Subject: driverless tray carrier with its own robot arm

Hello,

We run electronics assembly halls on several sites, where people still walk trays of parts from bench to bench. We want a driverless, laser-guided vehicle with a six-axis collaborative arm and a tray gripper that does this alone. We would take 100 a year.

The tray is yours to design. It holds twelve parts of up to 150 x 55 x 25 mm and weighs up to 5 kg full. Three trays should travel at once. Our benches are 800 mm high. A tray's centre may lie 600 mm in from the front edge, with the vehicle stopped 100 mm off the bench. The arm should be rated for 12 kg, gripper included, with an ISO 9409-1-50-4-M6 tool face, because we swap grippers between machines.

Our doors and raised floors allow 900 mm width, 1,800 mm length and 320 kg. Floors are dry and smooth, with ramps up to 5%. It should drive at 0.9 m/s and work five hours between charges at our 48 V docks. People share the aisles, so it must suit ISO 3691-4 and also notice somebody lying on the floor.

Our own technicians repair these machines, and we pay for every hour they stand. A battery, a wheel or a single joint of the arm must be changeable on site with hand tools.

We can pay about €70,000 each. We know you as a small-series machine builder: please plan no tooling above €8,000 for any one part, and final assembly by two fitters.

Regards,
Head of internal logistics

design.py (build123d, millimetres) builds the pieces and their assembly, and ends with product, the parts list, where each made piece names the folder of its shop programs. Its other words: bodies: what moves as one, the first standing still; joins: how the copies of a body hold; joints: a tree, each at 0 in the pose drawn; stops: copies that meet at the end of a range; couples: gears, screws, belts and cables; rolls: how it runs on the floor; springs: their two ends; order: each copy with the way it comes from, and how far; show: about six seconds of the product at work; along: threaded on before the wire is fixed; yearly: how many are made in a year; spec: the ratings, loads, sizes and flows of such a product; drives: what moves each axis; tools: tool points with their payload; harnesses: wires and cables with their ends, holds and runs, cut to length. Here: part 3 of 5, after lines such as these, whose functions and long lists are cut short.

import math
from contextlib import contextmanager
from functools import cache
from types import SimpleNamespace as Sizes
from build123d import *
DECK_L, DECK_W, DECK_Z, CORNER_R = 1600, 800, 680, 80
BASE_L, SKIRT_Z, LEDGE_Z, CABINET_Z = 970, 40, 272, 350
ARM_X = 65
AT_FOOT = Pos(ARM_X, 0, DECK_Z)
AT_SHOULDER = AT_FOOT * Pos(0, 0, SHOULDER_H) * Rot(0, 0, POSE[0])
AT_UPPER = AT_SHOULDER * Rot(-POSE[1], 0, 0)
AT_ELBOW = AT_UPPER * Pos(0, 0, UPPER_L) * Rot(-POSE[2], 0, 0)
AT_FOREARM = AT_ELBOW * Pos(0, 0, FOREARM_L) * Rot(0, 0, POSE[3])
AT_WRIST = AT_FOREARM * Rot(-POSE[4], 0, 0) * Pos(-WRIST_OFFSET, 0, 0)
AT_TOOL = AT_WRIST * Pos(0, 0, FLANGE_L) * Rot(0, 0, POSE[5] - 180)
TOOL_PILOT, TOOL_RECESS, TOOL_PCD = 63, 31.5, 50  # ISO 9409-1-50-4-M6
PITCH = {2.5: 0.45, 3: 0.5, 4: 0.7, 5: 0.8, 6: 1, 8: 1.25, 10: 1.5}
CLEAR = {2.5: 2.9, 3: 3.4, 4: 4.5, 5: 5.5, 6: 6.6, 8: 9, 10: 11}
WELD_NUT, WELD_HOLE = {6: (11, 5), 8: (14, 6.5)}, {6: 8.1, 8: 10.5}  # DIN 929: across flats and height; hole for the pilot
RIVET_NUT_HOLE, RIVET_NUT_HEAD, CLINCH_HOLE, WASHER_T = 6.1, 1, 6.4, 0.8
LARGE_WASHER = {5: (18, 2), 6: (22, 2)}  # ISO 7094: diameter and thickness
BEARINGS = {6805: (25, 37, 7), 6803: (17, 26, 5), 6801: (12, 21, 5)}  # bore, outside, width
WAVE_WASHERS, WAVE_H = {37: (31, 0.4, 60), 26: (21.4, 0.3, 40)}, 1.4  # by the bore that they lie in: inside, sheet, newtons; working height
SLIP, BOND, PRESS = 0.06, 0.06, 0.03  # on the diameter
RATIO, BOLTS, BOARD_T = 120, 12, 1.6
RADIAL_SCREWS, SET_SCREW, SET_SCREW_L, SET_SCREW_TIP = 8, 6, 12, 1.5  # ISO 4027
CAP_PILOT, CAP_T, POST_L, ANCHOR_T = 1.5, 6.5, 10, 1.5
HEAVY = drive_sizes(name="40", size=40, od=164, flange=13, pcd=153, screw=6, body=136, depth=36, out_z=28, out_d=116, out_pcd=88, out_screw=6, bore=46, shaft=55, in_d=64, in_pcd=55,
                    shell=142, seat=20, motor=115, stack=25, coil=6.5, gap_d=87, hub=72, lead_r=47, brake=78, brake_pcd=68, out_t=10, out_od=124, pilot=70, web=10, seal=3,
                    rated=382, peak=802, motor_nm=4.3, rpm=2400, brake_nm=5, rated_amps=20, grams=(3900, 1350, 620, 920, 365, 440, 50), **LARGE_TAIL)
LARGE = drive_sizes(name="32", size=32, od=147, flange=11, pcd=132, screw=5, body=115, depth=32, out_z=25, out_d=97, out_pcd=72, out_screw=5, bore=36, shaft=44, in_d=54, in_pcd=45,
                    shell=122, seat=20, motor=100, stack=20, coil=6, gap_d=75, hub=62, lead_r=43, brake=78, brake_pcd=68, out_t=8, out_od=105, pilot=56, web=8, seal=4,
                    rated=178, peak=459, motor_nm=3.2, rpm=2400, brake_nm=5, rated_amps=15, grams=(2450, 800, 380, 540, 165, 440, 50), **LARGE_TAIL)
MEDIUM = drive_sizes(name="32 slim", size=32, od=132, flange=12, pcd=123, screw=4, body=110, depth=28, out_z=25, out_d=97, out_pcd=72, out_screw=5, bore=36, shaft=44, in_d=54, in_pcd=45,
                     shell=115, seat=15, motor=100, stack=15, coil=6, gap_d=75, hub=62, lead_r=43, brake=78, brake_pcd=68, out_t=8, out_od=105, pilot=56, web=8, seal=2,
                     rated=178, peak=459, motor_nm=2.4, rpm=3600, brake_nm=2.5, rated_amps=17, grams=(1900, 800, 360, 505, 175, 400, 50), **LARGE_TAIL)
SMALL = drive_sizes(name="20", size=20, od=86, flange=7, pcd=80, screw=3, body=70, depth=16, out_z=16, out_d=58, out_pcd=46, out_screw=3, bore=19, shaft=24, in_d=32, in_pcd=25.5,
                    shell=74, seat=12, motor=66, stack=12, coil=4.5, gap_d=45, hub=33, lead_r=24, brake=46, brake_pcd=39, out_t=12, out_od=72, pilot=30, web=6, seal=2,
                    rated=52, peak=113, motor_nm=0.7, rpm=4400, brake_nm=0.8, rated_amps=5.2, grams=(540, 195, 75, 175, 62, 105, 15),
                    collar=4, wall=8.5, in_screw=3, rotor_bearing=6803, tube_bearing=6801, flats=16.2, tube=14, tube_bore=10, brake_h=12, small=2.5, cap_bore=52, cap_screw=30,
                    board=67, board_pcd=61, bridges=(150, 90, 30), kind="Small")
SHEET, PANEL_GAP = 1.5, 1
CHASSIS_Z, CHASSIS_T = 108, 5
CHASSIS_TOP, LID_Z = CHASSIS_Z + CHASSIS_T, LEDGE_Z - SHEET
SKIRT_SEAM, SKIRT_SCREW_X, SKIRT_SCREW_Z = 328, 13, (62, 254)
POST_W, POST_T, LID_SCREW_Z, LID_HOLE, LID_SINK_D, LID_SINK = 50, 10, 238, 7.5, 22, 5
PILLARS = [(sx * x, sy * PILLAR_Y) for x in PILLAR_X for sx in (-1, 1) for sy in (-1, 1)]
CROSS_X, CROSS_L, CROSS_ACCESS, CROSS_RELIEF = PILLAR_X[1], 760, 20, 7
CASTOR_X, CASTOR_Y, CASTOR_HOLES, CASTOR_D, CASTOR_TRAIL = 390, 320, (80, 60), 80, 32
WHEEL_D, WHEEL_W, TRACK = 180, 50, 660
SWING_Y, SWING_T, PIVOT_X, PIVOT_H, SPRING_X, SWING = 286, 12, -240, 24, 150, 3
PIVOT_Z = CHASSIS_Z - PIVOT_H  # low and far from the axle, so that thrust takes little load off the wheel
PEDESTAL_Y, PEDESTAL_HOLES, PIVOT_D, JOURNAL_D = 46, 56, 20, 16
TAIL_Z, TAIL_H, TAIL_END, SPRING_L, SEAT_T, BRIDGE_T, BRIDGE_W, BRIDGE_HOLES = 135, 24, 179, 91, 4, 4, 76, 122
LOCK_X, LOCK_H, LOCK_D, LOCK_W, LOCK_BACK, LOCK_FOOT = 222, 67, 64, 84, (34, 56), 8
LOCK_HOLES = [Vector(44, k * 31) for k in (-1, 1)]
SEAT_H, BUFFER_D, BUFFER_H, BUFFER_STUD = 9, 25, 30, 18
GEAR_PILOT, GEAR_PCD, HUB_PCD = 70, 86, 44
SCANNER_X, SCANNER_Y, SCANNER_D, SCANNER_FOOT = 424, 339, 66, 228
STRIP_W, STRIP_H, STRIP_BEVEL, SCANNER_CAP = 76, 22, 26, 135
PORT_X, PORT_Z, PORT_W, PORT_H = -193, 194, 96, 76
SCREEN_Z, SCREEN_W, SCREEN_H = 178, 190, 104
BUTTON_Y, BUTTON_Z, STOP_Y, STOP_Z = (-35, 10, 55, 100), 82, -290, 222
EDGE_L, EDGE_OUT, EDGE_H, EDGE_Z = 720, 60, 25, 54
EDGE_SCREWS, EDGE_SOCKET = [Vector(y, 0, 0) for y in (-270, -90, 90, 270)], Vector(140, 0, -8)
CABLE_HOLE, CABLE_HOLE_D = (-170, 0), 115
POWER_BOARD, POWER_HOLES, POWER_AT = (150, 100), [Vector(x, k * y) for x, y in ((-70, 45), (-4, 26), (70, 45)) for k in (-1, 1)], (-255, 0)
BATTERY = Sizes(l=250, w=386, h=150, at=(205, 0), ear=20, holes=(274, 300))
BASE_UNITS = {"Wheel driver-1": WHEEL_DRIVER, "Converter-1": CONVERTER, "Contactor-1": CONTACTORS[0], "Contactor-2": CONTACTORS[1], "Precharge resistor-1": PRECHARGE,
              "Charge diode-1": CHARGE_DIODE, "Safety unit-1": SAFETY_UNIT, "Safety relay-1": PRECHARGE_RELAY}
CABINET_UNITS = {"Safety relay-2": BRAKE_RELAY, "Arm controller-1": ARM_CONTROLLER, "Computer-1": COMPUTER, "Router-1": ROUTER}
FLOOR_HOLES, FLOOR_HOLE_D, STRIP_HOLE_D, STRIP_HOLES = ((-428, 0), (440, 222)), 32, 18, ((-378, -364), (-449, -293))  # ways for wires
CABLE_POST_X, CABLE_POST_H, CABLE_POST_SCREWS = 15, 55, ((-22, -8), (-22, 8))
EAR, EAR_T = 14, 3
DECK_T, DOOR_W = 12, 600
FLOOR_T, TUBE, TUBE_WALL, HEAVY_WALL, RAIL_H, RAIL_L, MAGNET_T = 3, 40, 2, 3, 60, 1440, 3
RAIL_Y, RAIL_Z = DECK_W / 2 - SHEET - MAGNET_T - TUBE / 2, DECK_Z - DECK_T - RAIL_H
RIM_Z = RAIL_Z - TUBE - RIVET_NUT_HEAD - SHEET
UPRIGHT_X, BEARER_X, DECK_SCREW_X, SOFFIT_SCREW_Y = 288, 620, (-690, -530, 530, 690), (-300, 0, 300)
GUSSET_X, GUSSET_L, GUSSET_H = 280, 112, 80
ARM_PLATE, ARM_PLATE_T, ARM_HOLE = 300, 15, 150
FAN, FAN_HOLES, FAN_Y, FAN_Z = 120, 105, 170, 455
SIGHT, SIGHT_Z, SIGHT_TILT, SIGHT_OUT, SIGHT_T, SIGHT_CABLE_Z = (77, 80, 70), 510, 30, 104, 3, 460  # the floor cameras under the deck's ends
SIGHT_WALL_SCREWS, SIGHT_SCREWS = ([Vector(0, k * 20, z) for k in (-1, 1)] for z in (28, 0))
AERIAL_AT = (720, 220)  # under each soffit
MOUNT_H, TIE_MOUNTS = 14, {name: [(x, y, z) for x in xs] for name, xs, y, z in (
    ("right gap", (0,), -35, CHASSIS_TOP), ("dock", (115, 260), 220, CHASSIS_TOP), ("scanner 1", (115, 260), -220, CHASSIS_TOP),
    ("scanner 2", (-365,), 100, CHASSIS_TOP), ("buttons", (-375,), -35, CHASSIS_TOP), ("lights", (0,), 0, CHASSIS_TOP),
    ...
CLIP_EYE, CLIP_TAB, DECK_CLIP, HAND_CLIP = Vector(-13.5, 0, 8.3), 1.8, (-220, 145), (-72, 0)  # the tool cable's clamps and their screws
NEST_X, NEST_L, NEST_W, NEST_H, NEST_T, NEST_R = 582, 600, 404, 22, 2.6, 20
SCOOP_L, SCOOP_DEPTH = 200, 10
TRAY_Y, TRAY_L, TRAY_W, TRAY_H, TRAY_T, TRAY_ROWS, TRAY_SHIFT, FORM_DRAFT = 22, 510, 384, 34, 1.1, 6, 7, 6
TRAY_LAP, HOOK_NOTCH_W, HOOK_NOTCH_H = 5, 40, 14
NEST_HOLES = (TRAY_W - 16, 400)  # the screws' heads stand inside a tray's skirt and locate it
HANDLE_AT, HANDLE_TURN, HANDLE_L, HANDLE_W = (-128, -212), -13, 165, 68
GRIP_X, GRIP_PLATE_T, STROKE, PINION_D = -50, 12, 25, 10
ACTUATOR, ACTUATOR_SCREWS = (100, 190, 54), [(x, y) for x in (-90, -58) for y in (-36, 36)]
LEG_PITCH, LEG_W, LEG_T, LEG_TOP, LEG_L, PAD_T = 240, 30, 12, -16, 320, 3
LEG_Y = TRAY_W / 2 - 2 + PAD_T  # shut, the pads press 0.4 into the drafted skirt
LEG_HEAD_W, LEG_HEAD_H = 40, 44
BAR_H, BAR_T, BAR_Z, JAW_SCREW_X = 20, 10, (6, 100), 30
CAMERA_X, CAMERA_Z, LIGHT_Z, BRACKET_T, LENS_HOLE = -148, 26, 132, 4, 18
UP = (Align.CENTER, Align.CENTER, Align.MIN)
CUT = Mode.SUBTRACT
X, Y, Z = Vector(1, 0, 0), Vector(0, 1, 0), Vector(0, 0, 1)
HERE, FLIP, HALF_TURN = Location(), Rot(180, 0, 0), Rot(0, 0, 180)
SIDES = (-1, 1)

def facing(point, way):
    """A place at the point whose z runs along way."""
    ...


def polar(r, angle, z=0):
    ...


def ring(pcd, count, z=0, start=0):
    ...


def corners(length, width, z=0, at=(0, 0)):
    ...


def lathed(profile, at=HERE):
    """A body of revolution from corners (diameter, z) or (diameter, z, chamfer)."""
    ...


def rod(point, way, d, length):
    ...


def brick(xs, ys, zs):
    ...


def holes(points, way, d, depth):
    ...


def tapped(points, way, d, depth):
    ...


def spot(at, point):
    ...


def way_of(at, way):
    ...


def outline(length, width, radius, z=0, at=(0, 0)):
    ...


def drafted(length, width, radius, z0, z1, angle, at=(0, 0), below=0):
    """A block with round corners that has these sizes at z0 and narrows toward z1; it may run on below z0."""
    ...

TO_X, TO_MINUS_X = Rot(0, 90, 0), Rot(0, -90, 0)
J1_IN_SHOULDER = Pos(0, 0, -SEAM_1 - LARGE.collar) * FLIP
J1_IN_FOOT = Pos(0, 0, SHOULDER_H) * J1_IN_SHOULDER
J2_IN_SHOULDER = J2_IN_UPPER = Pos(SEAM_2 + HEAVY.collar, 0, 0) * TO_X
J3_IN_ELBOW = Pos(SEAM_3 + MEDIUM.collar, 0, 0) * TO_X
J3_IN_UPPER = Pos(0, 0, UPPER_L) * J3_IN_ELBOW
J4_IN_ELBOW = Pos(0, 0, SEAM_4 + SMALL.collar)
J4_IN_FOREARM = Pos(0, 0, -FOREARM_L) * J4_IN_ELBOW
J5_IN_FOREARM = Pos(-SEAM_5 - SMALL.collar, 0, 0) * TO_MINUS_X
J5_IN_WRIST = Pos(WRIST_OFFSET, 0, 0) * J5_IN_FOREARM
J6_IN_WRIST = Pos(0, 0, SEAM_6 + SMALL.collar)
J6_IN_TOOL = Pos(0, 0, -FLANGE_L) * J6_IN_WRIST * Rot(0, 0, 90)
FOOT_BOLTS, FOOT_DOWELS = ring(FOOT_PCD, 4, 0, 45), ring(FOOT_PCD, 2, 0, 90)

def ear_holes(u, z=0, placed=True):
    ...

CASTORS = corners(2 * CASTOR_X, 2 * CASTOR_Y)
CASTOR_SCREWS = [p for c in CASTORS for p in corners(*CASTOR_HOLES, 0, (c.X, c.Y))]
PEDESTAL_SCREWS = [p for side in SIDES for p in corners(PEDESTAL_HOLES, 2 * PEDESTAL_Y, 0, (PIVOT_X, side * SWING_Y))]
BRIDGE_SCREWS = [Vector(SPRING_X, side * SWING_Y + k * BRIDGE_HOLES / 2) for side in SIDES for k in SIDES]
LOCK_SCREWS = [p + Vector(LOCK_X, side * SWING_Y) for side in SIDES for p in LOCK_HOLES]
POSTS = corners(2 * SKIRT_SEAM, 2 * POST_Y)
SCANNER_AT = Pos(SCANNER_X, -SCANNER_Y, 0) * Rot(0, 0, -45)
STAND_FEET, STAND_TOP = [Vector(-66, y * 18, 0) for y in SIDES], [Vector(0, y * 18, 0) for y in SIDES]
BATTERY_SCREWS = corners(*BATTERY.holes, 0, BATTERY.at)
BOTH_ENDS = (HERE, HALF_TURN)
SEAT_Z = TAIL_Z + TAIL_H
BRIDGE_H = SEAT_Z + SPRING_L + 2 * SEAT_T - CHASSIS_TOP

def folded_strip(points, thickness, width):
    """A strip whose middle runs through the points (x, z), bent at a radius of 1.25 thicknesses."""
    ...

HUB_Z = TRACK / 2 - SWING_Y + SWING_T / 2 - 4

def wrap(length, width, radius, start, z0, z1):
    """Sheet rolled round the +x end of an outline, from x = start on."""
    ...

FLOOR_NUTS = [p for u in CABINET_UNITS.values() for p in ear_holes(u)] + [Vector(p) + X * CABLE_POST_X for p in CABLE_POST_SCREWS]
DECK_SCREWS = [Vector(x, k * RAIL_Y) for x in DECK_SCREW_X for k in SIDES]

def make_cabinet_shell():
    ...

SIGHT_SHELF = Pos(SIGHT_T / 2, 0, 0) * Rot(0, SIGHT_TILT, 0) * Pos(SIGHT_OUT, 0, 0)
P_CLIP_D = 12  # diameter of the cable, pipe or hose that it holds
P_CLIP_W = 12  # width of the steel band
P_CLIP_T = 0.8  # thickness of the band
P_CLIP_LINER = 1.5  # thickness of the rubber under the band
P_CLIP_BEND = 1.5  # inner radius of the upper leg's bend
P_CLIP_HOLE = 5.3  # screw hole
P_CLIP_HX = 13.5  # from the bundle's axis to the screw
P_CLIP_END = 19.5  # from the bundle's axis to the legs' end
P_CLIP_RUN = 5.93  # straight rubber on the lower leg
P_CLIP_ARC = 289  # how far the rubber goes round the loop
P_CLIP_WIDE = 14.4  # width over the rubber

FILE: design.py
def make_p_clip_band():
    r, b = P_CLIP_D / 2 + P_CLIP_LINER + P_CLIP_T / 2, P_CLIP_BEND + P_CLIP_T / 2  # to the middle of the band: the loop, the upper leg's bend
    zl, zu = r + P_CLIP_T / 2, 1.5 * P_CLIP_T + 0.2
    fall = math.asin((zl - zu - b) / (r + b))
    xb = (r + b) * math.cos(fall)
    deg = math.degrees(fall)
    with BuildPart() as band:
        with BuildLine(Plane.XZ) as path:
            Line((P_CLIP_END, P_CLIP_T / 2), (0, P_CLIP_T / 2))
            CenterArc((0, zl), r, -90, -270 - deg)
            CenterArc((xb, zu + b), b, 180 - deg, 90 + deg)
            Line((xb, zu), (P_CLIP_END, zu))
        with BuildSketch(Plane(origin=(P_CLIP_END, 0, P_CLIP_T / 2), x_dir=(0, 1, 0), z_dir=(-1, 0, 0))):
            Rectangle(P_CLIP_W, P_CLIP_T)
        sweep(path=path.line)
        with Locations((P_CLIP_HX, 0)):
            Cylinder(P_CLIP_HOLE / 2, 10, mode=Mode.SUBTRACT)
        fillet(band.edges().filter_by(Axis.Z).group_by(Axis.X)[-1], 0.4 * P_CLIP_W)  # the legs' rounded ends
    return band.part


def make_p_clip_liner():
    r = P_CLIP_D / 2 + P_CLIP_LINER  # the band's inside
    zl = r + P_CLIP_T
    with BuildPart() as liner:
        with BuildSketch(Plane.YZ) as channel:  # a channel that grips the band's edges
            with Locations((0, (P_CLIP_T + P_CLIP_LINER - 0.8) / 2)):
                Rectangle(P_CLIP_WIDE, P_CLIP_T + P_CLIP_LINER + 0.8)
            with Locations((0, P_CLIP_T / 2)):
                Rectangle(P_CLIP_W + 0.1, P_CLIP_T + 0.1, mode=Mode.SUBTRACT)
            with Locations((0, -0.5)):
                Rectangle(P_CLIP_W - 4, 1.2, mode=Mode.SUBTRACT)
        extrude(amount=P_CLIP_RUN)
        revolve(channel.sketch, axis=Axis((0, 0, zl), (0, 1, 0)), revolution_arc=P_CLIP_ARC)
        split(bisect_by=Plane.XY)  # the screw presses the lips flat on the face below
    return liner.part


def make_fan_shell():
    with BuildPart() as shell:
        add(make_cabinet_shell())
        for y in (-FAN_Y, FAN_Y):  # fan grilles
            add([brick((BASE_L / 2 - 5, BASE_L / 2 + 5), (y - 44, y + 44), (FAN_Z + z - 3, FAN_Z + z + 3)) for z in range(-44, 45, 11)], mode=CUT)
            holes([(BASE_L / 2, p.X, p.Y) for p in corners(FAN_HOLES, FAN_HOLES, 0, (y, FAN_Z))], -X, CLEAR[4], SHEET)
    return shell.part


def make_fan():
    with BuildPart() as fan:
        extrude(outline(FAN, FAN, 6), amount=-25)
        holes([(0, 0, 0)], -Z, FAN - 5, 25)
        add(rod((0, 0, -2), -Z, 42, 23))
        with Locations((0, 0, -23.5)):
            Box(FAN - 2, 5, 3)
            Box(5, FAN - 2, 3)
        with Locations((0, 0, -11)):
            with PolarLocations(36, 7):
                Box(36, 22, 1.5, rotation=(35, 0, 0))
        holes(corners(FAN_HOLES, FAN_HOLES), -Z, 4, 25)
    return fan.part


def make_deck_rim():
    return wrap(DECK_L, DECK_W, CORNER_R, DOOR_W / 2 + PANEL_GAP, RIM_Z, DECK_Z - DECK_T - 0.5)


def make_soffit():
    with BuildPart() as plate:
        extrude(outline(DECK_L - 2 * SHEET, DECK_W - 2 * SHEET, CORNER_R - SHEET), amount=SHEET)
        split(bisect_by=Plane.YZ.offset(BASE_L / 2 - CORNER_R))
        holes([(BEARER_X, y) for y in SOFFIT_SCREW_Y], Z, 5.2, SHEET)
        holes([AERIAL_AT], Z, 16.3, SHEET)
        add([brick((x, x + 6), (-120, 120), (0, SHEET)) for x in range(520, 580, 12)], mode=CUT)  # air outlet
    return plate.part


def make_door():
    """Stands on the cabinet's floor by its lower flange; four magnets hold it."""
    low, high = CABINET_Z + SHEET / 2, DECK_Z - DECK_T - 0.5
    with BuildPart() as door:
        add(folded_strip([(-20, low), (-SHEET / 2, low), (-SHEET / 2, high)], SHEET, DOOR_W))
        for k in SIDES:
            add(brick((-30, 5), (k * (UPRIGHT_X - TUBE / 2 - 6), k * DOOR_W), (CABINET_Z - 1, CABINET_Z + 4.5)), mode=CUT)
    return door.part


def make_door_magnet():
    with BuildPart() as magnet:
        Cylinder(10, MAGNET_T, align=UP)
    return magnet.part


def ridge_outline(side, less, z):
    """The front ridge has round corners and a shallow scoop in its face."""
    near, far, x = TRAY_Y + side * (TRAY_L / 2 + 2 + less), side * (NEST_L / 2 - 1 - less), NEST_W / 2 - 1 - less
    if side > 0:
        return outline(2 * x, far - near, 9 - less, z, (0, (near + far) / 2)).outer_wire()
    scoop = [(-SCOOP_L / 2, far), (30 - SCOOP_L / 2, far + SCOOP_DEPTH), (SCOOP_L / 2 - 30, far + SCOOP_DEPTH), (SCOOP_L / 2, far)]
    face = Face(Wire.make_polygon([(*p, z) for p in ((-x, far), *scoop, (x, far), (x, near), (-x, near))]))
    return face.fillet_2d(NEST_R - less, face.vertices()).outer_wire()


def nest_ridges(t):
    """The two ridges that a tray lies between; with t, their hollows."""
    ridges, height = [], NEST_H - t
    for side in SIDES:
        ridge = Solid.make_loft([ridge_outline(side, t, 0), ridge_outline(side, t + height * math.tan(math.radians(FORM_DRAFT)), height)], True)
        ridges.append(ridge.fillet(4.5 - t, ridge.edges().group_by(Axis.Z)[-1]))
    return ridges


def make_nest():
    with BuildPart() as nest:
        Box(NEST_W, NEST_L, NEST_T, align=UP)
        fillet(nest.edges().filter_by(Axis.Z).group_by(Axis.Y)[0], NEST_R + 1)
        add(nest_ridges(0))
        add(nest_ridges(NEST_T), mode=CUT)
        holes(corners(*NEST_HOLES, 0, (0, TRAY_Y)), Z, 7, NEST_T)
    return nest.part


def tray_form(t, below=0):
    """The tray's upper face, or with t its underside. The pockets lie off centre, so that a tray turned round stands on the one below and laps over it."""
    pitch, wide = (TRAY_L - 30) / TRAY_ROWS, TRAY_W / 2 - 16
    body = drafted(TRAY_W - 2 * t, TRAY_L - 2 * t, 16 - t, 0, TRAY_H - t, FORM_DRAFT, below=below)
    body = body.cut(*(drafted(wide + 2 * t, pitch - 7 + 2 * t, 10 + t, TRAY_H, TRAY_LAP + TRAY_T - t, FORM_DRAFT, (k * (wide / 2 + 4), (row - (TRAY_ROWS - 1) / 2) * pitch + TRAY_SHIFT))
                      for k in SIDES for row in range(TRAY_ROWS))).solid()
    body = body.fillet(2 + t, body.edges().group_by(Axis.Z)[1])
    return body.fillet(3.2 - t, body.edges().group_by(Axis.Z)[-1])


HOOK_NOTCHES = corners(TRAY_W - 2.5, LEG_PITCH)


def make_tray():
    with BuildPart() as tray:
        add(tray_form(0))
        add(tray_form(TRAY_T, 1), mode=CUT)
        with BuildSketch():
            with Locations(HOOK_NOTCHES):
                SlotOverall(HOOK_NOTCH_W, 12, rotation=90)
        extrude(amount=HOOK_NOTCH_H, mode=CUT)
    return tray.part


def make_stop_handle():
    """Hand-held stop and enabling switch, lying along x."""
    r = HANDLE_W / 2
    with BuildPart() as handle:
        add(brick((0, HANDLE_L), (-r, r), (-r, r)))
        fillet(handle.edges().filter_by(Axis.X), 20)
        fillet(handle.faces().sort_by(Axis.X)[-1].edges(), 14)
        add(lathed([(0, 0), (36, 0), (30, 30), (22, 32), (14, 55), (0, 55)], facing((HANDLE_L, 0, 0), X)))
        with BuildSketch(Plane.YZ.offset(HANDLE_L - 42)):  # a waist before the collar at the cable's end
            Rectangle(HANDLE_W, HANDLE_W)
            RectangleRounded(HANDLE_W - 8, HANDLE_W - 8, 18, mode=CUT)
        extrude(amount=16, mode=CUT)
        with BuildSketch(Plane.XZ):  # enabling key
            with Locations((75, -4)):
                SlotOverall(76, 20)
        extrude(amount=r + 4)
    return handle.part


def make_handle_collar():
    with BuildPart() as collar:
        add(lathed([(0, 0), (60, 0), (60, 14, 3), (0, 14)]))
    return collar.part


def make_handle_button():
    with BuildPart() as button:
        add(lathed([(0, 0), (24, 0), (24, 5), (40, 6), (40, 14), (30, 19), (0, 20)]))
    return button.part


# ---------------------------------------------------------------- gripper
BRACKET_X = CAMERA_X + 20
GRIP_PLATE_X, GRIP_PLATE_W, GRIP_PLATE_R = (BRACKET_X + BRACKET_T, 46), 96, 10
BRACKET_SCREWS = [Vector(BRACKET_X + BRACKET_T, k * 16, GRIP_PLATE_T / 2) for k in SIDES]
CAMERA_SCREWS = [Vector(BRACKET_X, k * 10, CAMERA_Z + 22) for k in SIDES]
LIGHT_SCREWS = corners(16, 52, LIGHT_Z, (CAMERA_X - 6, 0))
JAW_Y = LEG_Y - BAR_T
ROD_Z = GRIP_PLATE_T + ACTUATOR[2] / 2
SENSOR_Z, SENSOR, SENSOR_REACH = LEG_TOP + LEG_L - 42, (28, 34, 20), 15  # its eye looks down on the rim of a gripped tray, 5 below it


def make_gripper_plate():
    with BuildPart() as plate:
        with BuildSketch():
            with Locations((sum(GRIP_PLATE_X) / 2, 0)):
                RectangleRounded(GRIP_PLATE_X[1] - GRIP_PLATE_X[0], GRIP_PLATE_W, GRIP_PLATE_R)
        extrude(amount=GRIP_PLATE_T)
        add(lathed([(0, 0), (TOOL_RECESS - SLIP, 0), (TOOL_RECESS - SLIP, -3, 0.5), (0, -3)]))
        holes(ring(TOOL_PCD, 4, 0, 45), Z, CLEAR[6], GRIP_PLATE_T)
        holes(ring(TOOL_PCD, 4, GRIP_PLATE_T, 45), -Z, 11, 6.5)
        holes([polar(TOOL_PCD / 2, 0)], Z, 6.1, GRIP_PLATE_T)
        holes(ACTUATOR_SCREWS, Z, CLEAR[5], GRIP_PLATE_T)
        tapped(BRACKET_SCREWS, X, 4, 9)
        holes([HAND_CLIP], Z, 5, GRIP_PLATE_T)
    return plate.part


def make_gripper_actuator():
    """Servo motor and pinion between two pairs of rack rods."""
    with BuildPart() as case:
        extrude(outline(*ACTUATOR[:2], 4, GRIP_PLATE_T), amount=ACTUATOR[2])
        holes([(x, -ACTUATOR[1] / 2, ROD_Z) for x in (-36, -12, 12, 36)], Y, 14.1, ACTUATOR[1])
        holes([(x - GRIP_X, y, GRIP_PLATE_T) for x, y in ACTUATOR_SCREWS], Z, 5, 10)
        extrude(outline(44, 44, 5, GRIP_PLATE_T + ACTUATOR[2]), amount=24)
        for x in (-ACTUATOR[0] / 2, ACTUATOR[0] / 2):  # slots along its sides
            add([brick((x - 3, x + 3), (-60, 60), (z - 3, z + 3)) for z in (ROD_Z - 14, ROD_Z + 14)], mode=CUT)
        holes([(0, 0, ROD_Z - 15.05)], Z, PINION_D - 0.3, 40.1)
    return case.part


def make_gripper_pinion():
    with BuildPart() as pinion:
        add(rod((0, 0, ROD_Z - 15), Z, PINION_D - 0.4, 40))
    return pinion.part


def make_gripper_jaw():
    with BuildPart() as jaw:
        add(brick((-50, 50), (JAW_Y - 12, JAW_Y), (BAR_Z[0] - BAR_H / 2, ROD_Z + 16)))
        add([rod((x, JAW_Y - 12, ROD_Z), -Y, 14, 230) for x in (-36, 12)])
        holes([(k * JAW_SCREW_X, JAW_Y, BAR_Z[0]) for k in SIDES], -Y, 5, 12)
    return jaw.part


def make_gripper_bar():
    with BuildPart() as bar:
        Box(LEG_PITCH + LEG_W, BAR_T, BAR_H)
        holes([(k * LEG_PITCH / 2 + x, -BAR_T / 2, 0) for k in SIDES for x in (-7, 7)], Y, 5, BAR_T)
        holes([(k * JAW_SCREW_X, -BAR_T / 2, 0) for k in SIDES], Y, CLEAR[5], BAR_T)
    return bar.part


def make_gripper_leg():
    with BuildPart() as leg:
        with BuildSketch(Plane.XZ):
            side = [(LEG_HEAD_W / 2, LEG_TOP), (LEG_HEAD_W / 2, LEG_TOP + LEG_HEAD_H), (LEG_W / 2, LEG_TOP + LEG_HEAD_H + 8), (LEG_W / 2, LEG_TOP + LEG_L)]
            Polygon(*side, *((-x, z) for x, z in side[::-1]), align=None)
        extrude(amount=LEG_T, dir=Y)
        holes([(x, 0, z) for x in (-7, 7) for z in BAR_Z], Y, CLEAR[5], LEG_T)
        tapped([(x, LEG_T / 2, LEG_TOP + LEG_L) for x in (-8, 8)], -Z, 4, 8)
        holes([(-LEG_W / 2, LEG_T / 2, SENSOR_Z + z) for z in (-10, 10)], X, 3, LEG_W)
    return leg.part


def make_tray_hook():
    with BuildPart() as hook:
        extrude(outline(LEG_W, LEG_T + 10, 2, 0, (0, LEG_T / 2 - 5)), amount=2)
        holes([(x, LEG_T / 2) for x in (-8, 8)], Z, CLEAR[4], 2)
    return hook.part


def make_grip_pad():
    with BuildPart() as pad:
        extrude(outline(LEG_W - 2, 24, 2), amount=PAD_T)
    return pad.part


def make_tray_sensor():
    """y runs toward the hooks, and -x over the tray."""
    length, height, width = SENSOR
    with BuildPart() as sensor:
        extrude(outline(length, height, 3, 0, (LEG_T / 2 - length / 2, 0)), amount=width / 2, both=True)
        holes([(0, k * 10, -width / 2) for k in SIDES], Z, CLEAR[3], width)
        holes([(-SENSOR_REACH, height / 2, 0)], -Y, 7, 0.5)
    return sensor.part


def make_camera_bracket():
    middle = BRACKET_X + BRACKET_T / 2
    with BuildPart() as bracket:
        add(folded_strip([(middle, 0), (middle, LIGHT_Z - BRACKET_T / 2), (CAMERA_X - 28, LIGHT_Z - BRACKET_T / 2)], BRACKET_T, 68))
        holes(BRACKET_SCREWS, -X, CLEAR[4], BRACKET_T)
        holes(CAMERA_SCREWS, X, CLEAR[3], BRACKET_T)
        holes(LIGHT_SCREWS, -Z, CLEAR[3], BRACKET_T)
        holes([(CAMERA_X, 0, LIGHT_Z)], -Z, LENS_HOLE, BRACKET_T)
    return bracket.part


def make_camera():
    with BuildPart() as camera:
        extrude(outline(40, 40, 3, CAMERA_Z, (CAMERA_X, 0)), amount=46)
        add(lathed([(0, 46), (28, 46), (28, 54), (33, 54), (33, 72), (30, 72), (30, 80), (33, 80), (33, 96), (26, 96), (26, 93), (0, 93)], Pos(CAMERA_X, 0, CAMERA_Z)))
        holes(CAMERA_SCREWS, -X, 3, 7)
    return camera.part


def make_ring_light():
    with BuildPart() as light:
        add(lathed([(34, 0), (82, 0, 1), (82, 22, 1), (74, 22), (34, 12)], Pos(CAMERA_X, 0, LIGHT_Z)))
        holes(LIGHT_SCREWS, Z, 3, 8)
    return light.part


# ---------------------------------------------------------------- what the pieces are made of, or bought as
def threads(points, way, d, depth, male=False, pitch=None):
    return [{"male": male, "d": d, "pitch": pitch or PITCH[d], "from": Vector(p), "to": Vector(p) + way * depth} for p in points]


def made(material, finish, *names):
    return {name: {"folder": name.lower().replace(" ", "_"), "material": material, "finish": finish} for name in names}


def bought(what, material, finish, grams, thread_list=()):
    return {"bought": what, "material": material, "finish": finish, "grams": grams, **({"threads": thread_list} if thread_list else {})}

def drive_pieces(s):
    n = s.name
    gear = f"strain wave reducer, light high-torque hollow unit {n}, flange {s.od}, with crossed roller bearing and two-channel torque sensor, {RATIO} to 1, {s.rated} N m rated, {s.peak} N m peak"
    motor = f"frameless torque motor {s.motor} x {s.stack}, bore {s.hub}, {s.motor_nm} N m, 48 V, wound for {s.rpm} rpm"
    brake = f"hollow spring-applied brake {s.brake_nm} N m, 48 V, bore {s.tail}, {s.brake} x {s.brake_h}"
    case, output, cam, stator, magnets, coil, disc = s.grams
    return {**made(ALUMINIUM, "aluminium", f"Motor shell {n}", f"Output flange {s.size}", f"Cable tube {n}", f"{s.kind} end cap"), **made("steel C45", "bright steel", f"Rotor shaft {n}"),
            f"Reducer housing {n}": bought(gear, "alloy steel", "grey steel", case),
            f"Reducer output {n}": bought(gear, "bearing steel", "bright steel", output, threads(ring(s.out_pcd, BOLTS, s.out_z), -Z, s.out_screw, 2 * s.out_screw + 2)),
            f"Wave generator {n}": bought(gear, "alloy steel", "bright steel", cam, threads(ring(s.in_pcd, 6, s.input_z), Z, s.in_screw, 6.5)),
            f"Torque sensor {n}": bought(gear, "FR4", "green plastic", s.size / 2),
            f"Stator {n}": bought(motor, "electrical steel and copper", "copper", stator),
            f"Magnet ring {n}": bought(motor, "neodymium on steel", "nickel", magnets),
            f"Brake body {n}": bought(brake, "steel", "zinc steel", coil, threads(ring(s.brake_pcd, 3, s.brake_z, 90), Z, s.small, 6)),
            f"Brake disc {n}": bought(brake, "steel with linings", "blackened steel", disc),
            f"Encoder reader {s.brake_pcd}": bought(f"two-sided magnetic encoder reader {s.brake_pcd}, absolute 20 bit with battery-free turn counter, 3.3 V", "FR4", "green plastic", s.brake_pcd / 4),
            f"Lip seal {n}": bought(f"lip seal {s.od} x {s.seal_d} x 4", "rubber NBR", "black rubber", s.size / 4)}


ALUMINIUM, SILVER, WHITE, DARK = "aluminium 6061-T6", "#9c9fa6 paint", "#eef0f4 paint", "#2b2d31 paint"
CASTOR, WHEEL_DRIVE = "swivel castor, top plate 100 x 85, 80 x 30 polyurethane, 150 kg", "wheel drive: braked servo motor 48 V 400 W with encoder and planetary gearbox 20 to 1"
GRIPPER = "wide gripper actuator: servo motor 24 V with rack and pinion, 2 x 25 stroke, 140 N, with brake"
PIECES = {
    **made("aluminium A356", SILVER, "Foot", "Shoulder housing", "Upper arm", "Elbow housing", "Forearm", "Wrist housing"),
    **made("PA12", "#adb0b7 paint", "Shoulder cover", "Elbow cover", "Forearm cover"), **made("PA12", SILVER, "Lower link cap", "Upper link cap"),
    **made("PA12", "#39454a paint", "Wrist cap"), **made("PA12", WHITE, "Corner cap", "Scanner cap"), **made("acetal (POM)", "white plastic", "Wear ring"),
    **made(ALUMINIUM, "aluminium", "Tool flange", "Gripper plate", "Gripper bar", "Gripper leg", "Deck", "Spring seat"),
    **made("aluminium 5052-H32", "aluminium", "Camera bracket", "Floor camera bracket", "Cable post", "Large wire anchor", "Small wire anchor"), **made("stainless steel 304", "stainless steel", "Tray hook"), **made("rubber NBR", "grey rubber", "Grip pad"),
    **made("FR4", "green plastic", "Large drive board", "Small drive board", "Power board"),
    **made("mild steel S235", DARK, "Chassis plate", "Spine", "Cross tube", "Skirt post", "Cabinet floor", "Upright", "Gusset", "Deck rail", "Bearer", "Arm beam", "Arm plate"),
    **made("mild steel S235", "zinc steel", "Pillar", "Swing arm", "Pivot shaft", "Spring bridge", "Scanner stand"),
    **made("spring steel", "blackened steel", "Wheel spring"),
    **made("steel DC01", WHITE, "Panel skirt", "Dock skirt", "Side skirt", "Port skirt", "Lid", "Lid bracket", "Slot wall", "Cabinet shell", "Fan shell", "Deck rim", "Soffit", "Door"),
    **made("acrylic", "#7fe9ff plastic", "Side diffuser", "End diffuser"), **made("PP", "#34479a plastic", "Nest"),
    **made("PET", "clear", "Tray"),
    **drive_pieces(HEAVY), **drive_pieces(LARGE), **drive_pieces(MEDIUM), **drive_pieces(SMALL), **made("steel C45", "zinc steel", "Clamp ring 40", "Clamp ring 32"),
    **made("aluminium 7075-T6", "aluminium", "Output flange 20"),  # hard enough for the cone points
    **{f"Bearing {part} {number}": {"bought": f"BEARING {number}"} for part in ("inner", "outer") for number in BEARINGS},
    **{f"Wave washer {bore}": {**bought(f"wave spring washer for a bearing, {bore - 0.4} x {inside} x {sheet}, {force} N", "spring steel", "bright steel", bore / 50), "flexible": True}
       for bore, (inside, sheet, force) in WAVE_WASHERS.items()},
    **{f"Encoder ring {bore}": bought(f"magnetic encoder ring for bonding, bore {bore}", "stainless steel", "blackened steel", 8) for s in (LARGE, SMALL) for bore in (s.tail, s.tube_seat)},
    **{f"Standoff M{d}x{POST_L}": bought(f"hexagon standoff M{d} x {POST_L}, male and female", "brass", "brass", POST_L / 6, threads([(0, 0, 0)], -Z, d, 2 * d, True) + threads([(0, 0, POST_L)], -Z, d, 7))
       for d in (3, 2.5)},
    "Gap pad": bought("soft thermal pad 20 x 8 x 4, 5 W/m K, one side adhesive", "silicone", "grey rubber", 2),
    **{f"{name} gasket": bought("self-adhesive foam strip 3 x 1.5", "foam EPDM", "#55585e rubber", 1) for name in ("Shoulder cover", "Elbow cover", "Forearm cover", "Lower link cap", "Upper link cap")},
    "Key pad": bought("wrist key pad, four keys, 48 V bus node with terminator", "plastic", "#2e4a44 plastic", 15),
    "Panel socket": bought("M12 panel socket, M16 x 1.5", "brass", "nickel", 22, threads([(0, 0, 0)], -Z, 16, 10, True, 1.5)),
    "Pedestal": bought("pedestal plain bearing with bronze bush, bore 16", "cast iron", "grey paint", 190),
    "Wheel drive": bought(WHEEL_DRIVE, "steel", "black paint", 3900),
    "Wheel hub": bought(WHEEL_DRIVE, "steel", "bright steel", 700, threads(ring(HUB_PCD, 6, HUB_Z), -Z, 6, 12)),
    "Drive wheel": bought("drive wheel 180 x 50, polyurethane tyre on steel", "polyurethane on steel", "#3a3a3a rubber", 2400),
    "Castor plate": bought(CASTOR, "steel", "zinc steel", 300), "Castor fork": bought(CASTOR, "steel", "zinc steel", 260), "Castor wheel": bought(CASTOR, "polyurethane", "#3a3a3a rubber", 190),
    "Battery": bought("LiFePO4 battery pack 48 V 60 Ah with BMS protection, charge gauge on CAN, on/off and dock pilot inputs, thermistor and 30 A fuse", "steel case", "#27405f paint", 24000),
    "Wheel driver": bought("dual servo driver 48 V 2 x 25 A with two-channel safe torque off, encoder outputs, and logic and brake outputs on 24 V", "aluminium", "black paint", 700),
    "Converter": bought("DC/DC converter 48 V to 24 V 240 W", "aluminium", "aluminium", 450),
    "Contactor": bought("DC contactor 80 V 100 A, coil 24 V, mirror contact", "plastic", "black plastic", 300),
    "Precharge resistor": bought("aluminium-housed resistor 47 ohm 50 W with leads", "aluminium", "aluminium", 35),
    "Charge diode": bought("ideal diode module 80 V 50 A", "aluminium", "black paint", 120),
    "Safety unit": bought("safety controller with delayed outputs, contactor feedback and speed monitor, 24 V 5 W", "plastic", "yellow plastic", 450),
    "Arm controller": bought("robot arm controller 48 V DC with brake chopper and a logic outlet fused at 2 A", "steel case", "#55585e paint", 4500),
    "Computer": bought("fanless industrial computer with gyroscope, CAN and PoE ports, 24 V 35 W", "aluminium", "aluminium", 1500),
    "Router": bought("wireless router with five ports and two aerial sockets, 24 V 6 W", "steel case", "black paint", 300),
    "Scanner": bought("safety laser scanner 270 degrees with Ethernet, 24 V 4 W", "aluminium", "black plastic", 450, threads(STAND_TOP, Z, 5, 9)),
    "Charge port": bought("recessed charging socket 48 V 30 A", "PA6", "black plastic", 90),
    "Port flap": bought("recessed charging socket 48 V 30 A", "PC", "#2e2826 plastic", 15),
    "Safety relay": bought("safety relay module: two force-guided relays in series, 60 V DC 2 A, with feedback contacts, coils 24 V", "plastic", "yellow plastic", 90),
    "Swing lock": bought("spring-applied floating caliper brake for a 12 mm blade, holds 600 N, released by 24 V 14 W, with monitoring switch", "steel", "black paint", 1900),
    "Safety edge": bought("pressure-sensitive safety edge 25 x 60 on an aluminium rail, 720 long, four-wire, 24 V", "aluminium and EPDM", "black rubber", 750, threads(EDGE_SCREWS, Z, 4, 9)),
    "Floor camera": bought("safety 3D time-of-flight camera, 68 x 58 degrees, protective field 2 m, two safe outputs, 24 V 10 W", "aluminium", "black paint", 520, threads(SIGHT_SCREWS, -Z, 5, 9)),
    "Aerial": bought("through-hole stub aerial 2.4 and 5 GHz, M16 stud, with coax lead and SMA plug", "ASA and brass", "black plastic", 60, threads([(0, 0, 0)], -Z, 16, 14, True, 1)),
    "P-clip band": bought("P-clip 12 mm, band 12 wide, rubber-lined steel, M5", "zinc steel", "zinc steel", 5.9),
    "P-clip liner": {**bought("P-clip 12 mm, band 12 wide, rubber-lined steel, M5", "rubber", "black rubber", 1.3), "flexible": True},
    "Charge contacts": bought("docking contact block 48 V 30 A with pilot contact", "PA6 and copper", "copper", 160, threads([(k * 60, 0, -SHEET) for k in SIDES], -Z, 4, 9)),
    "Screen": bought("touch screen 7 inch, 24 V 6 W", "glass and ABS", "#3f63b8 plastic", 450),
    "Push button": bought("panel push button 16 mm", "stainless steel", "black plastic", 18, threads([(0, 0, 0)], -Z, 16, 14, True, 1)),
    "Stop button": bought("emergency stop button 22 mm, 44 mm head, twist release, 2 NC", "plastic", "#c0281e plastic", 60, threads([(0, 0, 0)], -Z, 22, 14, True, 1)),
    **{f"Panel nut {d}": bought(f"panel nut M{d} x 1", "brass", "nickel", d / 3, threads([(0, 0, 0)], Z, d, 4, pitch=1)) for d in (16, 22)},
    "Side LED strip": bought("LED strip 24 V 7 W, adhesive, 650 long", "flexible board", "white plastic", 25),
    "End LED strip": bought("LED strip 24 V 5 W, adhesive, 480 long", "flexible board", "white plastic", 20),
    "Fan": bought("fan 24 V 3 W, 120 x 25", "PBT", "black plastic", 150, threads(corners(FAN_HOLES, FAN_HOLES), -Z, 4, 25)),
    "Set screw": bought("socket set screw with cone point, ISO 4027 M6 x 12", "steel", "zinc steel", 1.8, threads([(0, 0, SET_SCREW_L + SET_SCREW_TIP / 2)], -Z, SET_SCREW, SET_SCREW_L - (SET_SCREW - SET_SCREW_TIP) / 2, True)),
    "Washer": {"bought": "ISO7089 M4"}, "Clinch nut": {"bought": "CLINCH M5"},
    **{f"Large washer M{d}": bought(f"large or penny washer M{d}, {outside} x {t}, zinc steel", "steel", "zinc steel", round(outside ** 2 * t / 180, 1)) for d, (outside, t) in LARGE_WASHER.items()},
    "Hexagon bolt": {"bought": "ISO4017 M5x8"},
    "Shoulder screw": bought("slotted shoulder screw DIN 923 M5 x 3", "steel", "zinc steel", 4, threads([(0, 0, 0)], -Z, 5, 7, True)),
    "Rubber buffer": bought("rubber buffer 25 x 30 M6, one stud 18 mm", "rubber", "black rubber", 28, threads([(0, 0, 0)], -Z, 6, BUFFER_STUD, True)),
    "Snap bushing": bought("snap-in cable bushing for an 18 mm hole, 1.5 mm panel", "PA6", "black plastic", 1),
    "Tie mount": bought("adhesive stand-off cable tie mount 20 x 20", "PA6", "white plastic", 1),
    **{f"Weld nut M{d}": bought(f"weld nut DIN 929 M{d}", "mild steel", "bright steel", d / 2, threads([(0, 0, 0)], Z, d, height)) for d, (_, height) in WELD_NUT.items()},
    "Rivet nut": {**bought("blind rivet nut M4, flat head, as set", "steel", "zinc steel", 1.4, threads([(0, 0, -3.5)], -Z, 4, 4.5)), "set": True},
    "Upper arm strap": bought("cable tie with cable clip, 8 wide", "PA6", "black plastic", 6),
    "Elbow strap": bought("cable tie with crosswise cable clip, 5 wide, long", "PA6", "#a4a7ad plastic", 4),
    "Forearm strap": bought("cable tie with cable clip, 5 wide", "PA6", "#a4a7ad plastic", 3),
    "Wrist strap": bought("cable tie with crosswise cable clip, 5 wide", "PA6", "#a4a7ad plastic", 3),
    "Door magnet": {"bought": "MAGNET 20x3"},
    "Stop handle": bought("hand-held stop and enabling switch", "ABS", "black plastic", 330),
    "Handle collar": bought("hand-held stop and enabling switch", "ABS", "#f0b060 plastic", 20),
    "Handle button": bought("hand-held stop and enabling switch", "ABS", "#c0281e plastic", 20),
    "Gripper actuator": bought(GRIPPER, "aluminium", "aluminium", 1300, threads([(x - GRIP_X, y, GRIP_PLATE_T) for x, y in ACTUATOR_SCREWS], Z, 5, 10)),
    "Gripper jaw": bought(GRIPPER, "aluminium and steel", "aluminium", 330, threads([(k * JAW_SCREW_X, JAW_Y, BAR_Z[0]) for k in SIDES], -Y, 5, 12)),
    "Gripper pinion": bought(GRIPPER, "steel", "bright steel", 25),
    "Tray sensor": bought("convergent reflex sensor for clear objects, 2 to 15 mm, 24 V", "ABS", "black plastic", 15),
    "Camera": bought("industrial GigE camera with 16 mm lens, PoE 3 W", "aluminium", "black paint", 180, threads(CAMERA_SCREWS, -X, 3, 7)),
    "Ring light": bought("LED ring light 24 V 4 W", "aluminium", "black paint", 110, threads(LIGHT_SCREWS, Z, 3, 8)),
}

# ---------------------------------------------------------------- where the copies go, in the order of assembly
PLACES, BODIES, JOINS, JOINTS, COUPLES, DRIVES, SPRINGS, STOPS, ORDER = {}, {"chassis": []}, [], [], [], [], [], [], []
BENCHES = [ORDER]
# All screws in the arm, the gripper and the running gear go in with medium thread locker.


def put(pieces, body, places, way=Z, travel=300):
    """One step: a copy of each piece at each place, coming from that way."""
    names = []
    for piece in [pieces] if isinstance(pieces, str) else pieces:
        for at in places if isinstance(places, list) else [places]:
            PLACES.setdefault(piece, []).append(at)
            names.append(f"{piece}-{len(PLACES[piece])}")
    BODIES.setdefault(body, []).extend(names)
    BENCHES[-1].append({"put": list(names), "from": way, "travel": travel})
    return names[0] if len(names) == 1 else names


def together(count):
    """The last steps are one: the parts of a bought unit."""
    steps = BENCHES[-1]
    steps[-count:] = [{**steps[-count], "put": [name for step in steps[-count:] for name in step["put"]]}]


@contextmanager
def group(name, way, travel):
    BENCHES.append([])
    yield
    steps = BENCHES.pop()
    BENCHES[-1] += [{"group": name, "steps": steps}, {"put": ["@" + name], "from": way, "travel": travel}]


def screws(d, length, body, at, points, way, travel=60, button=False):
    """Screws whose heads lie at the points and look that way."""
    name = f"{'Button screw' if button else 'Screw'} M{d}x{length}"
    PIECES[name] = {"bought": f"{'ISO7380' if button else 'ISO4762'} M{d}x{length}"}
    return put(name, body, [at * facing(p, way) for p in points], way_of(at, way), travel)


def washed_screws(d, length, at, points, way, travel, button=False):
    put(f"Large washer M{d}", "chassis", [at * facing(p, way) for p in points], way_of(at, way), travel)
    screws(d, length, "chassis", at, [p + way * LARGE_WASHER[d][1] for p in points], way, travel, button)


def dowel(d, length, body, at, point, way, seat):
    name = f"Dowel {d}x{length}"
    PIECES[name] = {"bought": f"ISO2338 {d}x{length}"}
    join(put(name, body, at * facing(point, way), way_of(at, way), 40), seat, "press")


def weld_nuts(d, plate, points, z, way):
    join(plate, put(f"Weld nut M{d}", "chassis", [Pos(Vector(p) + Z * z) * (HERE if way == Z else FLIP) for p in points], way, 40), "weld")


def grommets(plate, points, z, hole, t):
    name = f"Grommet {hole}x{t}"
    PIECES[name] = {**bought(f"rubber grommet for a {hole} mm hole, {t} mm panel", "rubber EPDM", "black rubber", hole / 10), "flexible": True}
    join(put(name, "chassis", [Pos(Vector(p) + Z * z) for p in points], Z, 40), plate, "snap")


def join(these, those, how):
    JOINS.extend([a, b, how] for a in ([these] if isinstance(these, str) else these) for b in ([those] if isinstance(those, str) else those))


def hinge(name, on, moves, point, axis, **more):
    JOINTS.append({"name": name, "type": "hinge", "on": on, "moves": moves, "at": Vector(point), "axis": axis, **more})


def fit_chassis():
    plate = put("Chassis plate", "chassis", Pos(0, 0, CHASSIS_Z))
    weld_nuts(8, plate, CASTOR_SCREWS, CHASSIS_TOP, Z)
    weld_nuts(8, plate, BRIDGE_SCREWS + LOCK_SCREWS, CHASSIS_Z, -Z)
    weld_nuts(6, plate, PEDESTAL_SCREWS, CHASSIS_TOP, Z)
    under = Pos(0, 0, CHASSIS_Z - TUBE / 2)
    spine = put("Spine", "chassis", under, -Z)
    join(spine, plate, "weld")  # MIG fillets
    for end in BOTH_ENDS:
        join(put("Cross tube", "chassis", end * under * Pos(CROSS_X, 0, 0) * Rot(0, 0, 90), -Z), [plate, spine], "weld")
    for p in POSTS:
        join(put("Skirt post", "chassis", Pos(p) * BOTH_ENDS[p.Y < 0], Y * math.copysign(1, p.Y)), plate, "weld")
    for n, p in enumerate(CASTORS, 1):
        axle = p + Vector(-CASTOR_TRAIL, 0, CASTOR_D / 2)
        put("Castor plate", "chassis", Pos(p), -Z)
        put("Castor fork", f"castor fork {n}", Pos(p))
        put("Castor wheel", f"castor wheel {n}", facing(axle, Y))
        together(3)
        screws(8, 16, "chassis", Pos(p), corners(*CASTOR_HOLES, CHASSIS_Z - 4), -Z, 130, True)
        hinge(f"swivel {n}", "chassis", f"castor fork {n}", p + Z * CHASSIS_Z, Z)
        hinge(f"castor {n}", f"castor fork {n}", f"castor wheel {n}", axle, Y)
    for side, name in zip(SIDES, ("right", "left")):
        fit_wheel(side, name)
    put("Pillar", "chassis", [Pos(*p, CHASSIS_TOP) for p in PILLARS])
    screws(10, 20, "chassis", Pos(0, 0, CHASSIS_Z), PILLARS, -Z, 120)
    for name, u in BASE_UNITS.items():
        fit_unit(name, u, CHASSIS_TOP)
    put("Shoulder screw", "chassis", [Pos(p + Z * CHASSIS_TOP) for p in BATTERY_SCREWS[:2]], Z, 60)
    fit_tie_mounts(plate, CHASSIS_TOP)
    grommets(plate, FLOOR_HOLES, CHASSIS_Z, FLOOR_HOLE_D, CHASSIS_T)
    posts = [p + Vector(*POWER_AT, CHASSIS_TOP) for p in POWER_HOLES]
    put("Standoff M3x10", "chassis", [Pos(p) for p in posts])
    put("Power board", "chassis", Pos(*POWER_AT, CHASSIS_TOP + 10))
    screws(3, 6, "chassis", Pos(0, 0, 10 + BOARD_T), posts, Z, 250)
    for n, end in enumerate(BOTH_ENDS, 1):
        at = end * SCANNER_AT
        with group(f"scanner {n}", Z, 300):
            put("Scanner stand", "chassis", at * Pos(0, 0, CHASSIS_TOP))
            put("Scanner", "chassis", at * Pos(0, 0, SCANNER_FOOT))
            screws(5, 10, "chassis", at * Pos(0, 0, SCANNER_FOOT - 3), STAND_TOP, -Z, 130)
        put("Washer", "chassis", [at * Pos(p + Z * (CHASSIS_TOP + 3)) for p in STAND_FEET], Z, 250)
        screws(4, 8, "chassis", at * Pos(0, 0, CHASSIS_TOP + 3 + WASHER_T), STAND_FEET, Z, 250, True)


def fit_tie_mounts(plate, z):
    join(put("Tie mount", "chassis", [Pos(p) for row in TIE_MOUNTS.values() for p in row if p[2] == z], Z, 200), plate, "glue")


def fit_battery():
    put("Battery", "chassis", Pos(*BATTERY.at, CHASSIS_TOP), X, 450)
    put("Hexagon bolt", "chassis", [Pos(p + Z * (CHASSIS_TOP + EAR_T)) for p in BATTERY_SCREWS[2:]], Z, 30)


def fit_unit(name, u, z):
    put(name.split("-")[0], "chassis", Pos(*u.at, z), Z if z < CABINET_Z else X * math.copysign(1, u.at[0]), 700)
    screws(5, 8 if z < CABINET_Z else 10, "chassis", HERE, ear_holes(u, z + EAR_T), Z, 200)


def fit_wheel(side, name):
    swing, wheel, out = f"{name} swing arm", f"{name} wheel", Y * side
    pivot, foot = Vector(PIVOT_X, side * SWING_Y, PIVOT_Z), Pos(SPRING_X, side * SWING_Y, 0)
    gear = Plane((0, side * (SWING_Y - SWING_T / 2), WHEEL_D / 2), x_dir=X, z_dir=out).location
    with group(f"{name} drive unit", out, 350):
        arm = put("Swing arm", swing, Pos(0, side * SWING_Y, 0) * Rot(90, 0, 0))
        join(put("Pivot shaft", swing, facing(pivot, Y), out, 120), arm, "weld")  # a fillet all round on each side
        case, hub = put("Wheel drive", swing, gear, -out, 100), put("Wheel hub", wheel, gear)
        together(2)
        screws(6, 20, swing, gear, ring(GEAR_PCD, 6, -8), -Z, 220)
        put("Drive wheel", wheel, gear * Pos(0, 0, HUB_Z + 4), out, 60)
        screws(6, 16, wheel, gear, ring(HUB_PCD, 6, HUB_Z + 8), Z)
        for k in SIDES:
            put("Pedestal", "chassis", Pos(PIVOT_X, pivot.Y + k * PEDESTAL_Y, CHASSIS_Z) * FLIP, Y * k, 60)
        put("Spring seat", swing, foot * Pos(0, 0, SEAT_Z), Z, 60)
        lower = put("Rubber buffer", swing, foot * Pos(0, 0, SEAT_Z + SEAT_H), Z, 60)
    screws(6, 20, "chassis", HERE, corners(PEDESTAL_HOLES, 2 * PEDESTAL_Y, CHASSIS_Z - 10, (PIVOT_X, pivot.Y)), -Z, 120)
    lock = Pos(LOCK_X, pivot.Y, CHASSIS_TOP)
    put("Swing lock", "chassis", lock, Z, 200)
    screws(8, 20, "chassis", lock * Pos(0, 0, LOCK_FOOT), LOCK_HOLES, Z, 200)
    spring = put("Wheel spring", "chassis", foot * Pos(0, 0, SEAT_Z + SEAT_T))
    with group(f"{name} spring bridge", Z, 200):
        bridge = put("Spring bridge", "chassis", foot * Pos(0, 0, CHASSIS_TOP) * Rot(0, 0, 90))
        weld_nuts(6, bridge, [foot.position], CHASSIS_TOP + BRIDGE_H + BRIDGE_T, Z)
        put("Spring seat", "chassis", foot * Pos(0, 0, CHASSIS_TOP + BRIDGE_H) * FLIP, -Z, 150)
        upper = put("Rubber buffer", "chassis", foot * Pos(0, 0, CHASSIS_TOP + BRIDGE_H - SEAT_H) * FLIP, -Z, 170)
    screws(8, 16, "chassis", foot, [(0, k * BRIDGE_HOLES / 2, CHASSIS_TOP + BRIDGE_T) for k in SIDES], Z, 200, True)
    hinge(swing, "chassis", swing, pivot, -Y, range=[-SWING, SWING])  # 12.5 mm each way at the wheel: up at the crest of a 5% ramp, down at its foot
    hinge(wheel, swing, wheel, (0, side * TRACK / 2, WHEEL_D / 2), Y)
    SPRINGS.append({"copy": spring, "from": [swing, spot(foot, (0, 0, SEAT_Z + SEAT_T))], "to": ["chassis", spot(foot, (0, 0, SEAT_Z + SEAT_T + SPRING_L))]})
    STOPS.extend([{"joint": swing, "at": SWING, "between": [lower, upper]}, {"joint": swing, "at": -SWING, "between": [arm, "Chassis plate-1"]}])
    DRIVES.append({"joint": wheel, "by": [case, hub], "rated": 23, "peak": 60, "speed": 640, "brake": True})


def fit_button(piece, d, at):
    put(piece, "chassis", at, way_of(at, Z), 60)
    put(f"Panel nut {d}", "chassis", at * Pos(0, 0, -SHEET - 4), way_of(at, -Z), 170)


def on_end(end, y, z):
    return Plane((end * BASE_L / 2, y, z), x_dir=Y * end, z_dir=X * end).location


AT_PORT = Plane((PORT_X, -DECK_W / 2, PORT_Z), x_dir=X, z_dir=-Y).location
AT_EDGE, AT_SIGHT, AT_AERIAL = on_end(1, 0, EDGE_Z), Pos(BASE_L / 2, 0, SIGHT_Z), Pos(*AERIAL_AT, RIM_Z) * FLIP
AT_SIDE_STRIP = Pos(CORNER_R + 1 - BASE_L / 2, -DECK_W / 2, LEDGE_Z)
AT_END_STRIP = Pos(-BASE_L / 2, DECK_W / 2 - SCANNER_CAP - 1, LEDGE_Z) * Rot(0, 0, -90)


def fit_skirts():
    with group("panel end", -X, 220):
        skirt = put("Panel skirt", "chassis", HALF_TURN)
        join(put("Screen", "chassis", on_end(-1, 0, SCREEN_Z), -X, 60), skirt, "glue")  # on its adhesive gasket; the clamps that come with it are left off
        for y in BUTTON_Y:
            fit_button("Push button", 16, on_end(-1, y, BUTTON_Z))
        fit_button("Stop button", 22, on_end(-1, STOP_Y, STOP_Z))
    with group("dock end", X, 220):
        put("Dock skirt", "chassis", HERE)
        fit_button("Stop button", 22, on_end(1, -STOP_Y, STOP_Z))
        put("Charge contacts", "chassis", on_end(1, 0, BUTTON_Z), -X, 170)
        screws(4, 8, "chassis", on_end(1, 0, BUTTON_Z), [(k * 60, 0, 0) for k in SIDES], Z, button=True)
        put("Safety edge", "chassis", AT_EDGE, X, 60)
        screws(4, 8, "chassis", AT_EDGE * Pos(0, 0, -SHEET), EDGE_SCREWS, -Z, 170, True)
    with group("port side", -Y, 100):
        skirt = put("Port skirt", "chassis", HERE)
        join(put("Charge port", "chassis", AT_PORT, -Y, 60), skirt, "glue")  # on its adhesive gasket; the clamps that come with it are left off
        put("Port flap", "chassis", AT_PORT)
        together(2)
    put("Side skirt", "chassis", HALF_TURN, Y, 60)
    for side in SIDES:
        screws(4, 8, "chassis", HERE, [(end * SKIRT_SEAM + k * SKIRT_SCREW_X, side * DECK_W / 2, z) for end in SIDES for k in SIDES for z in SKIRT_SCREW_Z], Y * side, button=True)


def fit_lid():
    behind = [Pos(p) * Rot(0, 0, math.copysign(90, p.Y)) * Pos(-POST_T / 2, 0, 0) for p in POSTS]
    with group("lid", Z, 140):
        lid = put("Lid", "chassis", Pos(0, 0, LID_Z))
        join(put("Slot wall", "chassis", list(BOTH_ENDS)), lid, "weld")  # stitched
        for at in behind:
            bracket = put("Lid bracket", "chassis", at, -Z, 60)
            join(bracket, lid, "weld")  # two spots
            join(put("Clinch nut", "chassis", at * facing((-SHEET, 0, LID_SCREW_Z), -X), way_of(at, -X), 20), bracket, "press")
        grommets(lid, [CABLE_HOLE], LID_Z, CABLE_HOLE_D, SHEET)
        join(put("Snap bushing", "chassis", [end * Pos(*p, LEDGE_Z) for end in BOTH_ENDS for p in STRIP_HOLES], Z, 30), lid, "snap")
        for end in BOTH_ENDS:
            for kind, at in (("Side", AT_SIDE_STRIP), ("End", AT_END_STRIP)):
                join([put(f"{kind} LED strip", "chassis", end * at), put(f"{kind} diffuser", "chassis", end * at)], lid, "glue")
            x, y = BASE_L / 2 - CORNER_R, DECK_W / 2 - CORNER_R
            join([put("Corner cap", "chassis", end * Pos(x, y, LEDGE_Z)), put("Scanner cap", "chassis", end * Pos(x, -y, LEDGE_Z) * Rot(0, 0, -90))], lid, "glue")
    for at in behind:
        washed_screws(5, 12, at, [Vector(POST_T - LID_SINK, 0, LID_SCREW_Z)], X, 30, True)


def fit_floor_camera(end, shell):
    """It sees what lies under the scanners' plane, down to the floor, from the deck's end to 1.7 m beyond it."""
    at, out = end * AT_SIGHT, way_of(end, X)
    join(put("Clinch nut", "chassis", [at * facing(p - X * SHEET, -X) for p in SIGHT_WALL_SCREWS], -out, 200), shell, "press")
    join(put("Snap bushing", "chassis", end * on_end(1, 0, SIGHT_CABLE_Z), out, 330), shell, "snap")
    with group(f"floor camera of {shell}", out, 330):
        put("Floor camera bracket", "chassis", at)
        put("Floor camera", "chassis", at * SIGHT_SHELF * Pos(0, 0, -SIGHT_T / 2), way_of(at * SIGHT_SHELF, -Z), 60)
        screws(5, 10, "chassis", at * SIGHT_SHELF * Pos(0, 0, SIGHT_T / 2), SIGHT_SCREWS, Z)
    screws(5, 10, "chassis", at * Pos(SIGHT_T, 0, 0), SIGHT_WALL_SCREWS, X, 330)


def fit_cable_clamp(body, at):
    loop = at * Pos(CLIP_EYE.X, 0, 0)
    put("P-clip band", body, loop, way_of(at, Z), 30)
    put("P-clip liner", body, loop)
    together(2)
    screws(5, 10, body, at, [(0, 0, CLIP_TAB)], Z, 30)


def fit_cabinet():
    across, plate_z = Rot(0, 0, 90), DECK_Z - DECK_T - ARM_PLATE_T
    with group("cabinet frame", Z, 100):  # MIG fillets, with rails and arm plate clamped face down on the table
        floor = put("Cabinet floor", "chassis", Pos(0, 0, CABINET_Z - FLOOR_T))
        feet = corners(2 * UPRIGHT_X, 2 * RAIL_Y, (CABINET_Z + RAIL_Z) / 2)
        uprights = put("Upright", "chassis", [Pos(p) * TO_X for p in feet])
        rails = put("Deck rail", "chassis", [Pos(0, side * RAIL_Y, RAIL_Z + RAIL_H / 2) for side in SIDES])
        bearers = put("Bearer", "chassis", [Pos(end * BEARER_X, 0, RAIL_Z - TUBE / 2) * across for end in SIDES], -Z)
        beams = put("Arm beam", "chassis", [Pos(ARM_X + end * ARM_PLATE / 2, 0, plate_z - TUBE / 2) * across for end in SIDES])
        join(put("Arm plate", "chassis", Pos(ARM_X, 0, plate_z)), beams, "weld")
        join(rails, bearers + beams, "weld")
        for k, (upright, p) in enumerate(zip(uprights, corners(2 * GUSSET_X, 2 * RAIL_Y - TUBE, CABINET_Z))):
            inward = Y * -SIDES[k % 2]
            join(upright, [floor, rails[k % 2]], "weld")
            join(put("Gusset", "chassis", Plane(p, x_dir=inward, z_dir=inward.cross(Z)).location, inward, 60), [upright, floor], "weld")
        join(put("Clinch nut", "chassis", [Pos(p + Z * (CABINET_Z - FLOOR_T)) * FLIP for p in FLOOR_NUTS], -Z, 40), floor, "press")
        for end, bearer in zip(SIDES, bearers):
            join(put("Rivet nut", "chassis", [Pos(end * BEARER_X, y, RAIL_Z - TUBE) * FLIP for y in SOFFIT_SCREW_Y], -Z, 30), bearer, "stake")
        grommets(floor, [CABLE_HOLE], CABINET_Z - FLOOR_T, CABLE_HOLE_D, FLOOR_T)
    screws(10, 20, "chassis", Pos(0, 0, CABINET_Z), PILLARS, Z, 200)
    for upright, p in zip(uprights, feet):
        out = Y * math.copysign(1, p.Y)
        join(put("Door magnet", "chassis", [facing(p + out * TUBE / 2 + Z * k * 100, out) for k in SIDES], out, 40), upright, "glue")
    fit_tie_mounts(floor, CABINET_Z)
    for n, bearer in enumerate(reversed(bearers), 1):
        join(put("Tie mount", "chassis", Pos(TIE_MOUNTS[f"aerial {n}"][0]), Z, 200), bearer, "glue")
    for name, u in CABINET_UNITS.items():
        fit_unit(name, u, CABINET_Z)
    put("Cable post", "chassis", Pos(CABLE_POST_X, 0, CABINET_Z), Z, 150)
    screws(5, 10, "chassis", Pos(CABLE_POST_X, 0, CABINET_Z + 2), CABLE_POST_SCREWS, Z, 150)
    deck = put("Deck", "chassis", Pos(0, 0, DECK_Z - DECK_T))
    washed_screws(6, 10, Pos(0, 0, DECK_Z - DECK_T - TUBE_WALL), DECK_SCREWS, -Z, 120)
    for p in FOOT_DOWELS:
        dowel(8, 20, "chassis", AT_FOOT, p - Z * (DECK_T - 1), Z, deck)
    for end, at, name in ((1, HERE, "Fan shell"), (-1, HALF_TURN, "Cabinet shell")):
        with group(name.lower() + " cover", X * end, 560):  # TIG, ground flush
            shell, soffit, rim = put(name, "chassis", at), put("Soffit", "chassis", at * Pos(0, 0, RIM_Z)), put("Deck rim", "chassis", at)
            join(rim, [shell, soffit], "weld")
            for y in (-FAN_Y, FAN_Y) if end > 0 else ():
                put("Fan", "chassis", on_end(1, y, FAN_Z) * Pos(0, 0, -SHEET), -X, 200)
                screws(4, 8, "chassis", on_end(1, y, FAN_Z), corners(FAN_HOLES, FAN_HOLES), Z, 330, True)
            fit_floor_camera(at, shell)
            fit_button("Aerial", 16, at * AT_AERIAL)
        screws(4, 12, "chassis", at, [(BEARER_X, y, RIM_Z) for y in SOFFIT_SCREW_Y], -Z, button=True)


def axis(name, s, at, housing, output, parent, turn, limit, speed):
    return Sizes(name=name, s=s, at=at, housing=housing, output=output, parent=parent, turn=turn, limit=limit, speed=speed, out=way_of(at, Z))


# The ranges are the bare arm's, but for J5: the bare wrist turns all round, and the controller holds it to 170 each way for the tool cable outside it.
# On this vehicle the controller also keeps the arm off the deck and the gripper off the forearm
J1, J2, J3, J4, J5, J6 = AXES = (
    axis("J1", LARGE, AT_SHOULDER * J1_IN_SHOULDER, "shoulder", "chassis", "chassis", Z, 360, 120),
    axis("J2", HEAVY, AT_SHOULDER * J2_IN_SHOULDER, "shoulder", "upper arm", "shoulder", way_of(AT_UPPER, -X), 170, 120),
    axis("J3", MEDIUM, AT_ELBOW * J3_IN_ELBOW, "elbow", "upper arm", "upper arm", way_of(AT_ELBOW, -X), 165, 180),
    axis("J4", SMALL, AT_ELBOW * J4_IN_ELBOW, "elbow", "forearm", "elbow", way_of(AT_ELBOW, Z), 360, 180),
    axis("J5", SMALL, AT_FOREARM * J5_IN_FOREARM, "forearm", "wrist", "forearm", way_of(AT_WRIST, -X), 170, 220),
    axis("J6", SMALL, AT_WRIST * J6_IN_WRIST, "wrist", "tool", "wrist", way_of(AT_WRIST, Z), 360, 220))
TURNED = (AT_FOOT * J1_IN_FOOT, AT_UPPER * J2_IN_UPPER, AT_UPPER * J3_IN_UPPER, AT_FOREARM * J4_IN_FOREARM, AT_WRIST * J5_IN_WRIST, AT_TOOL * J6_IN_TOOL)
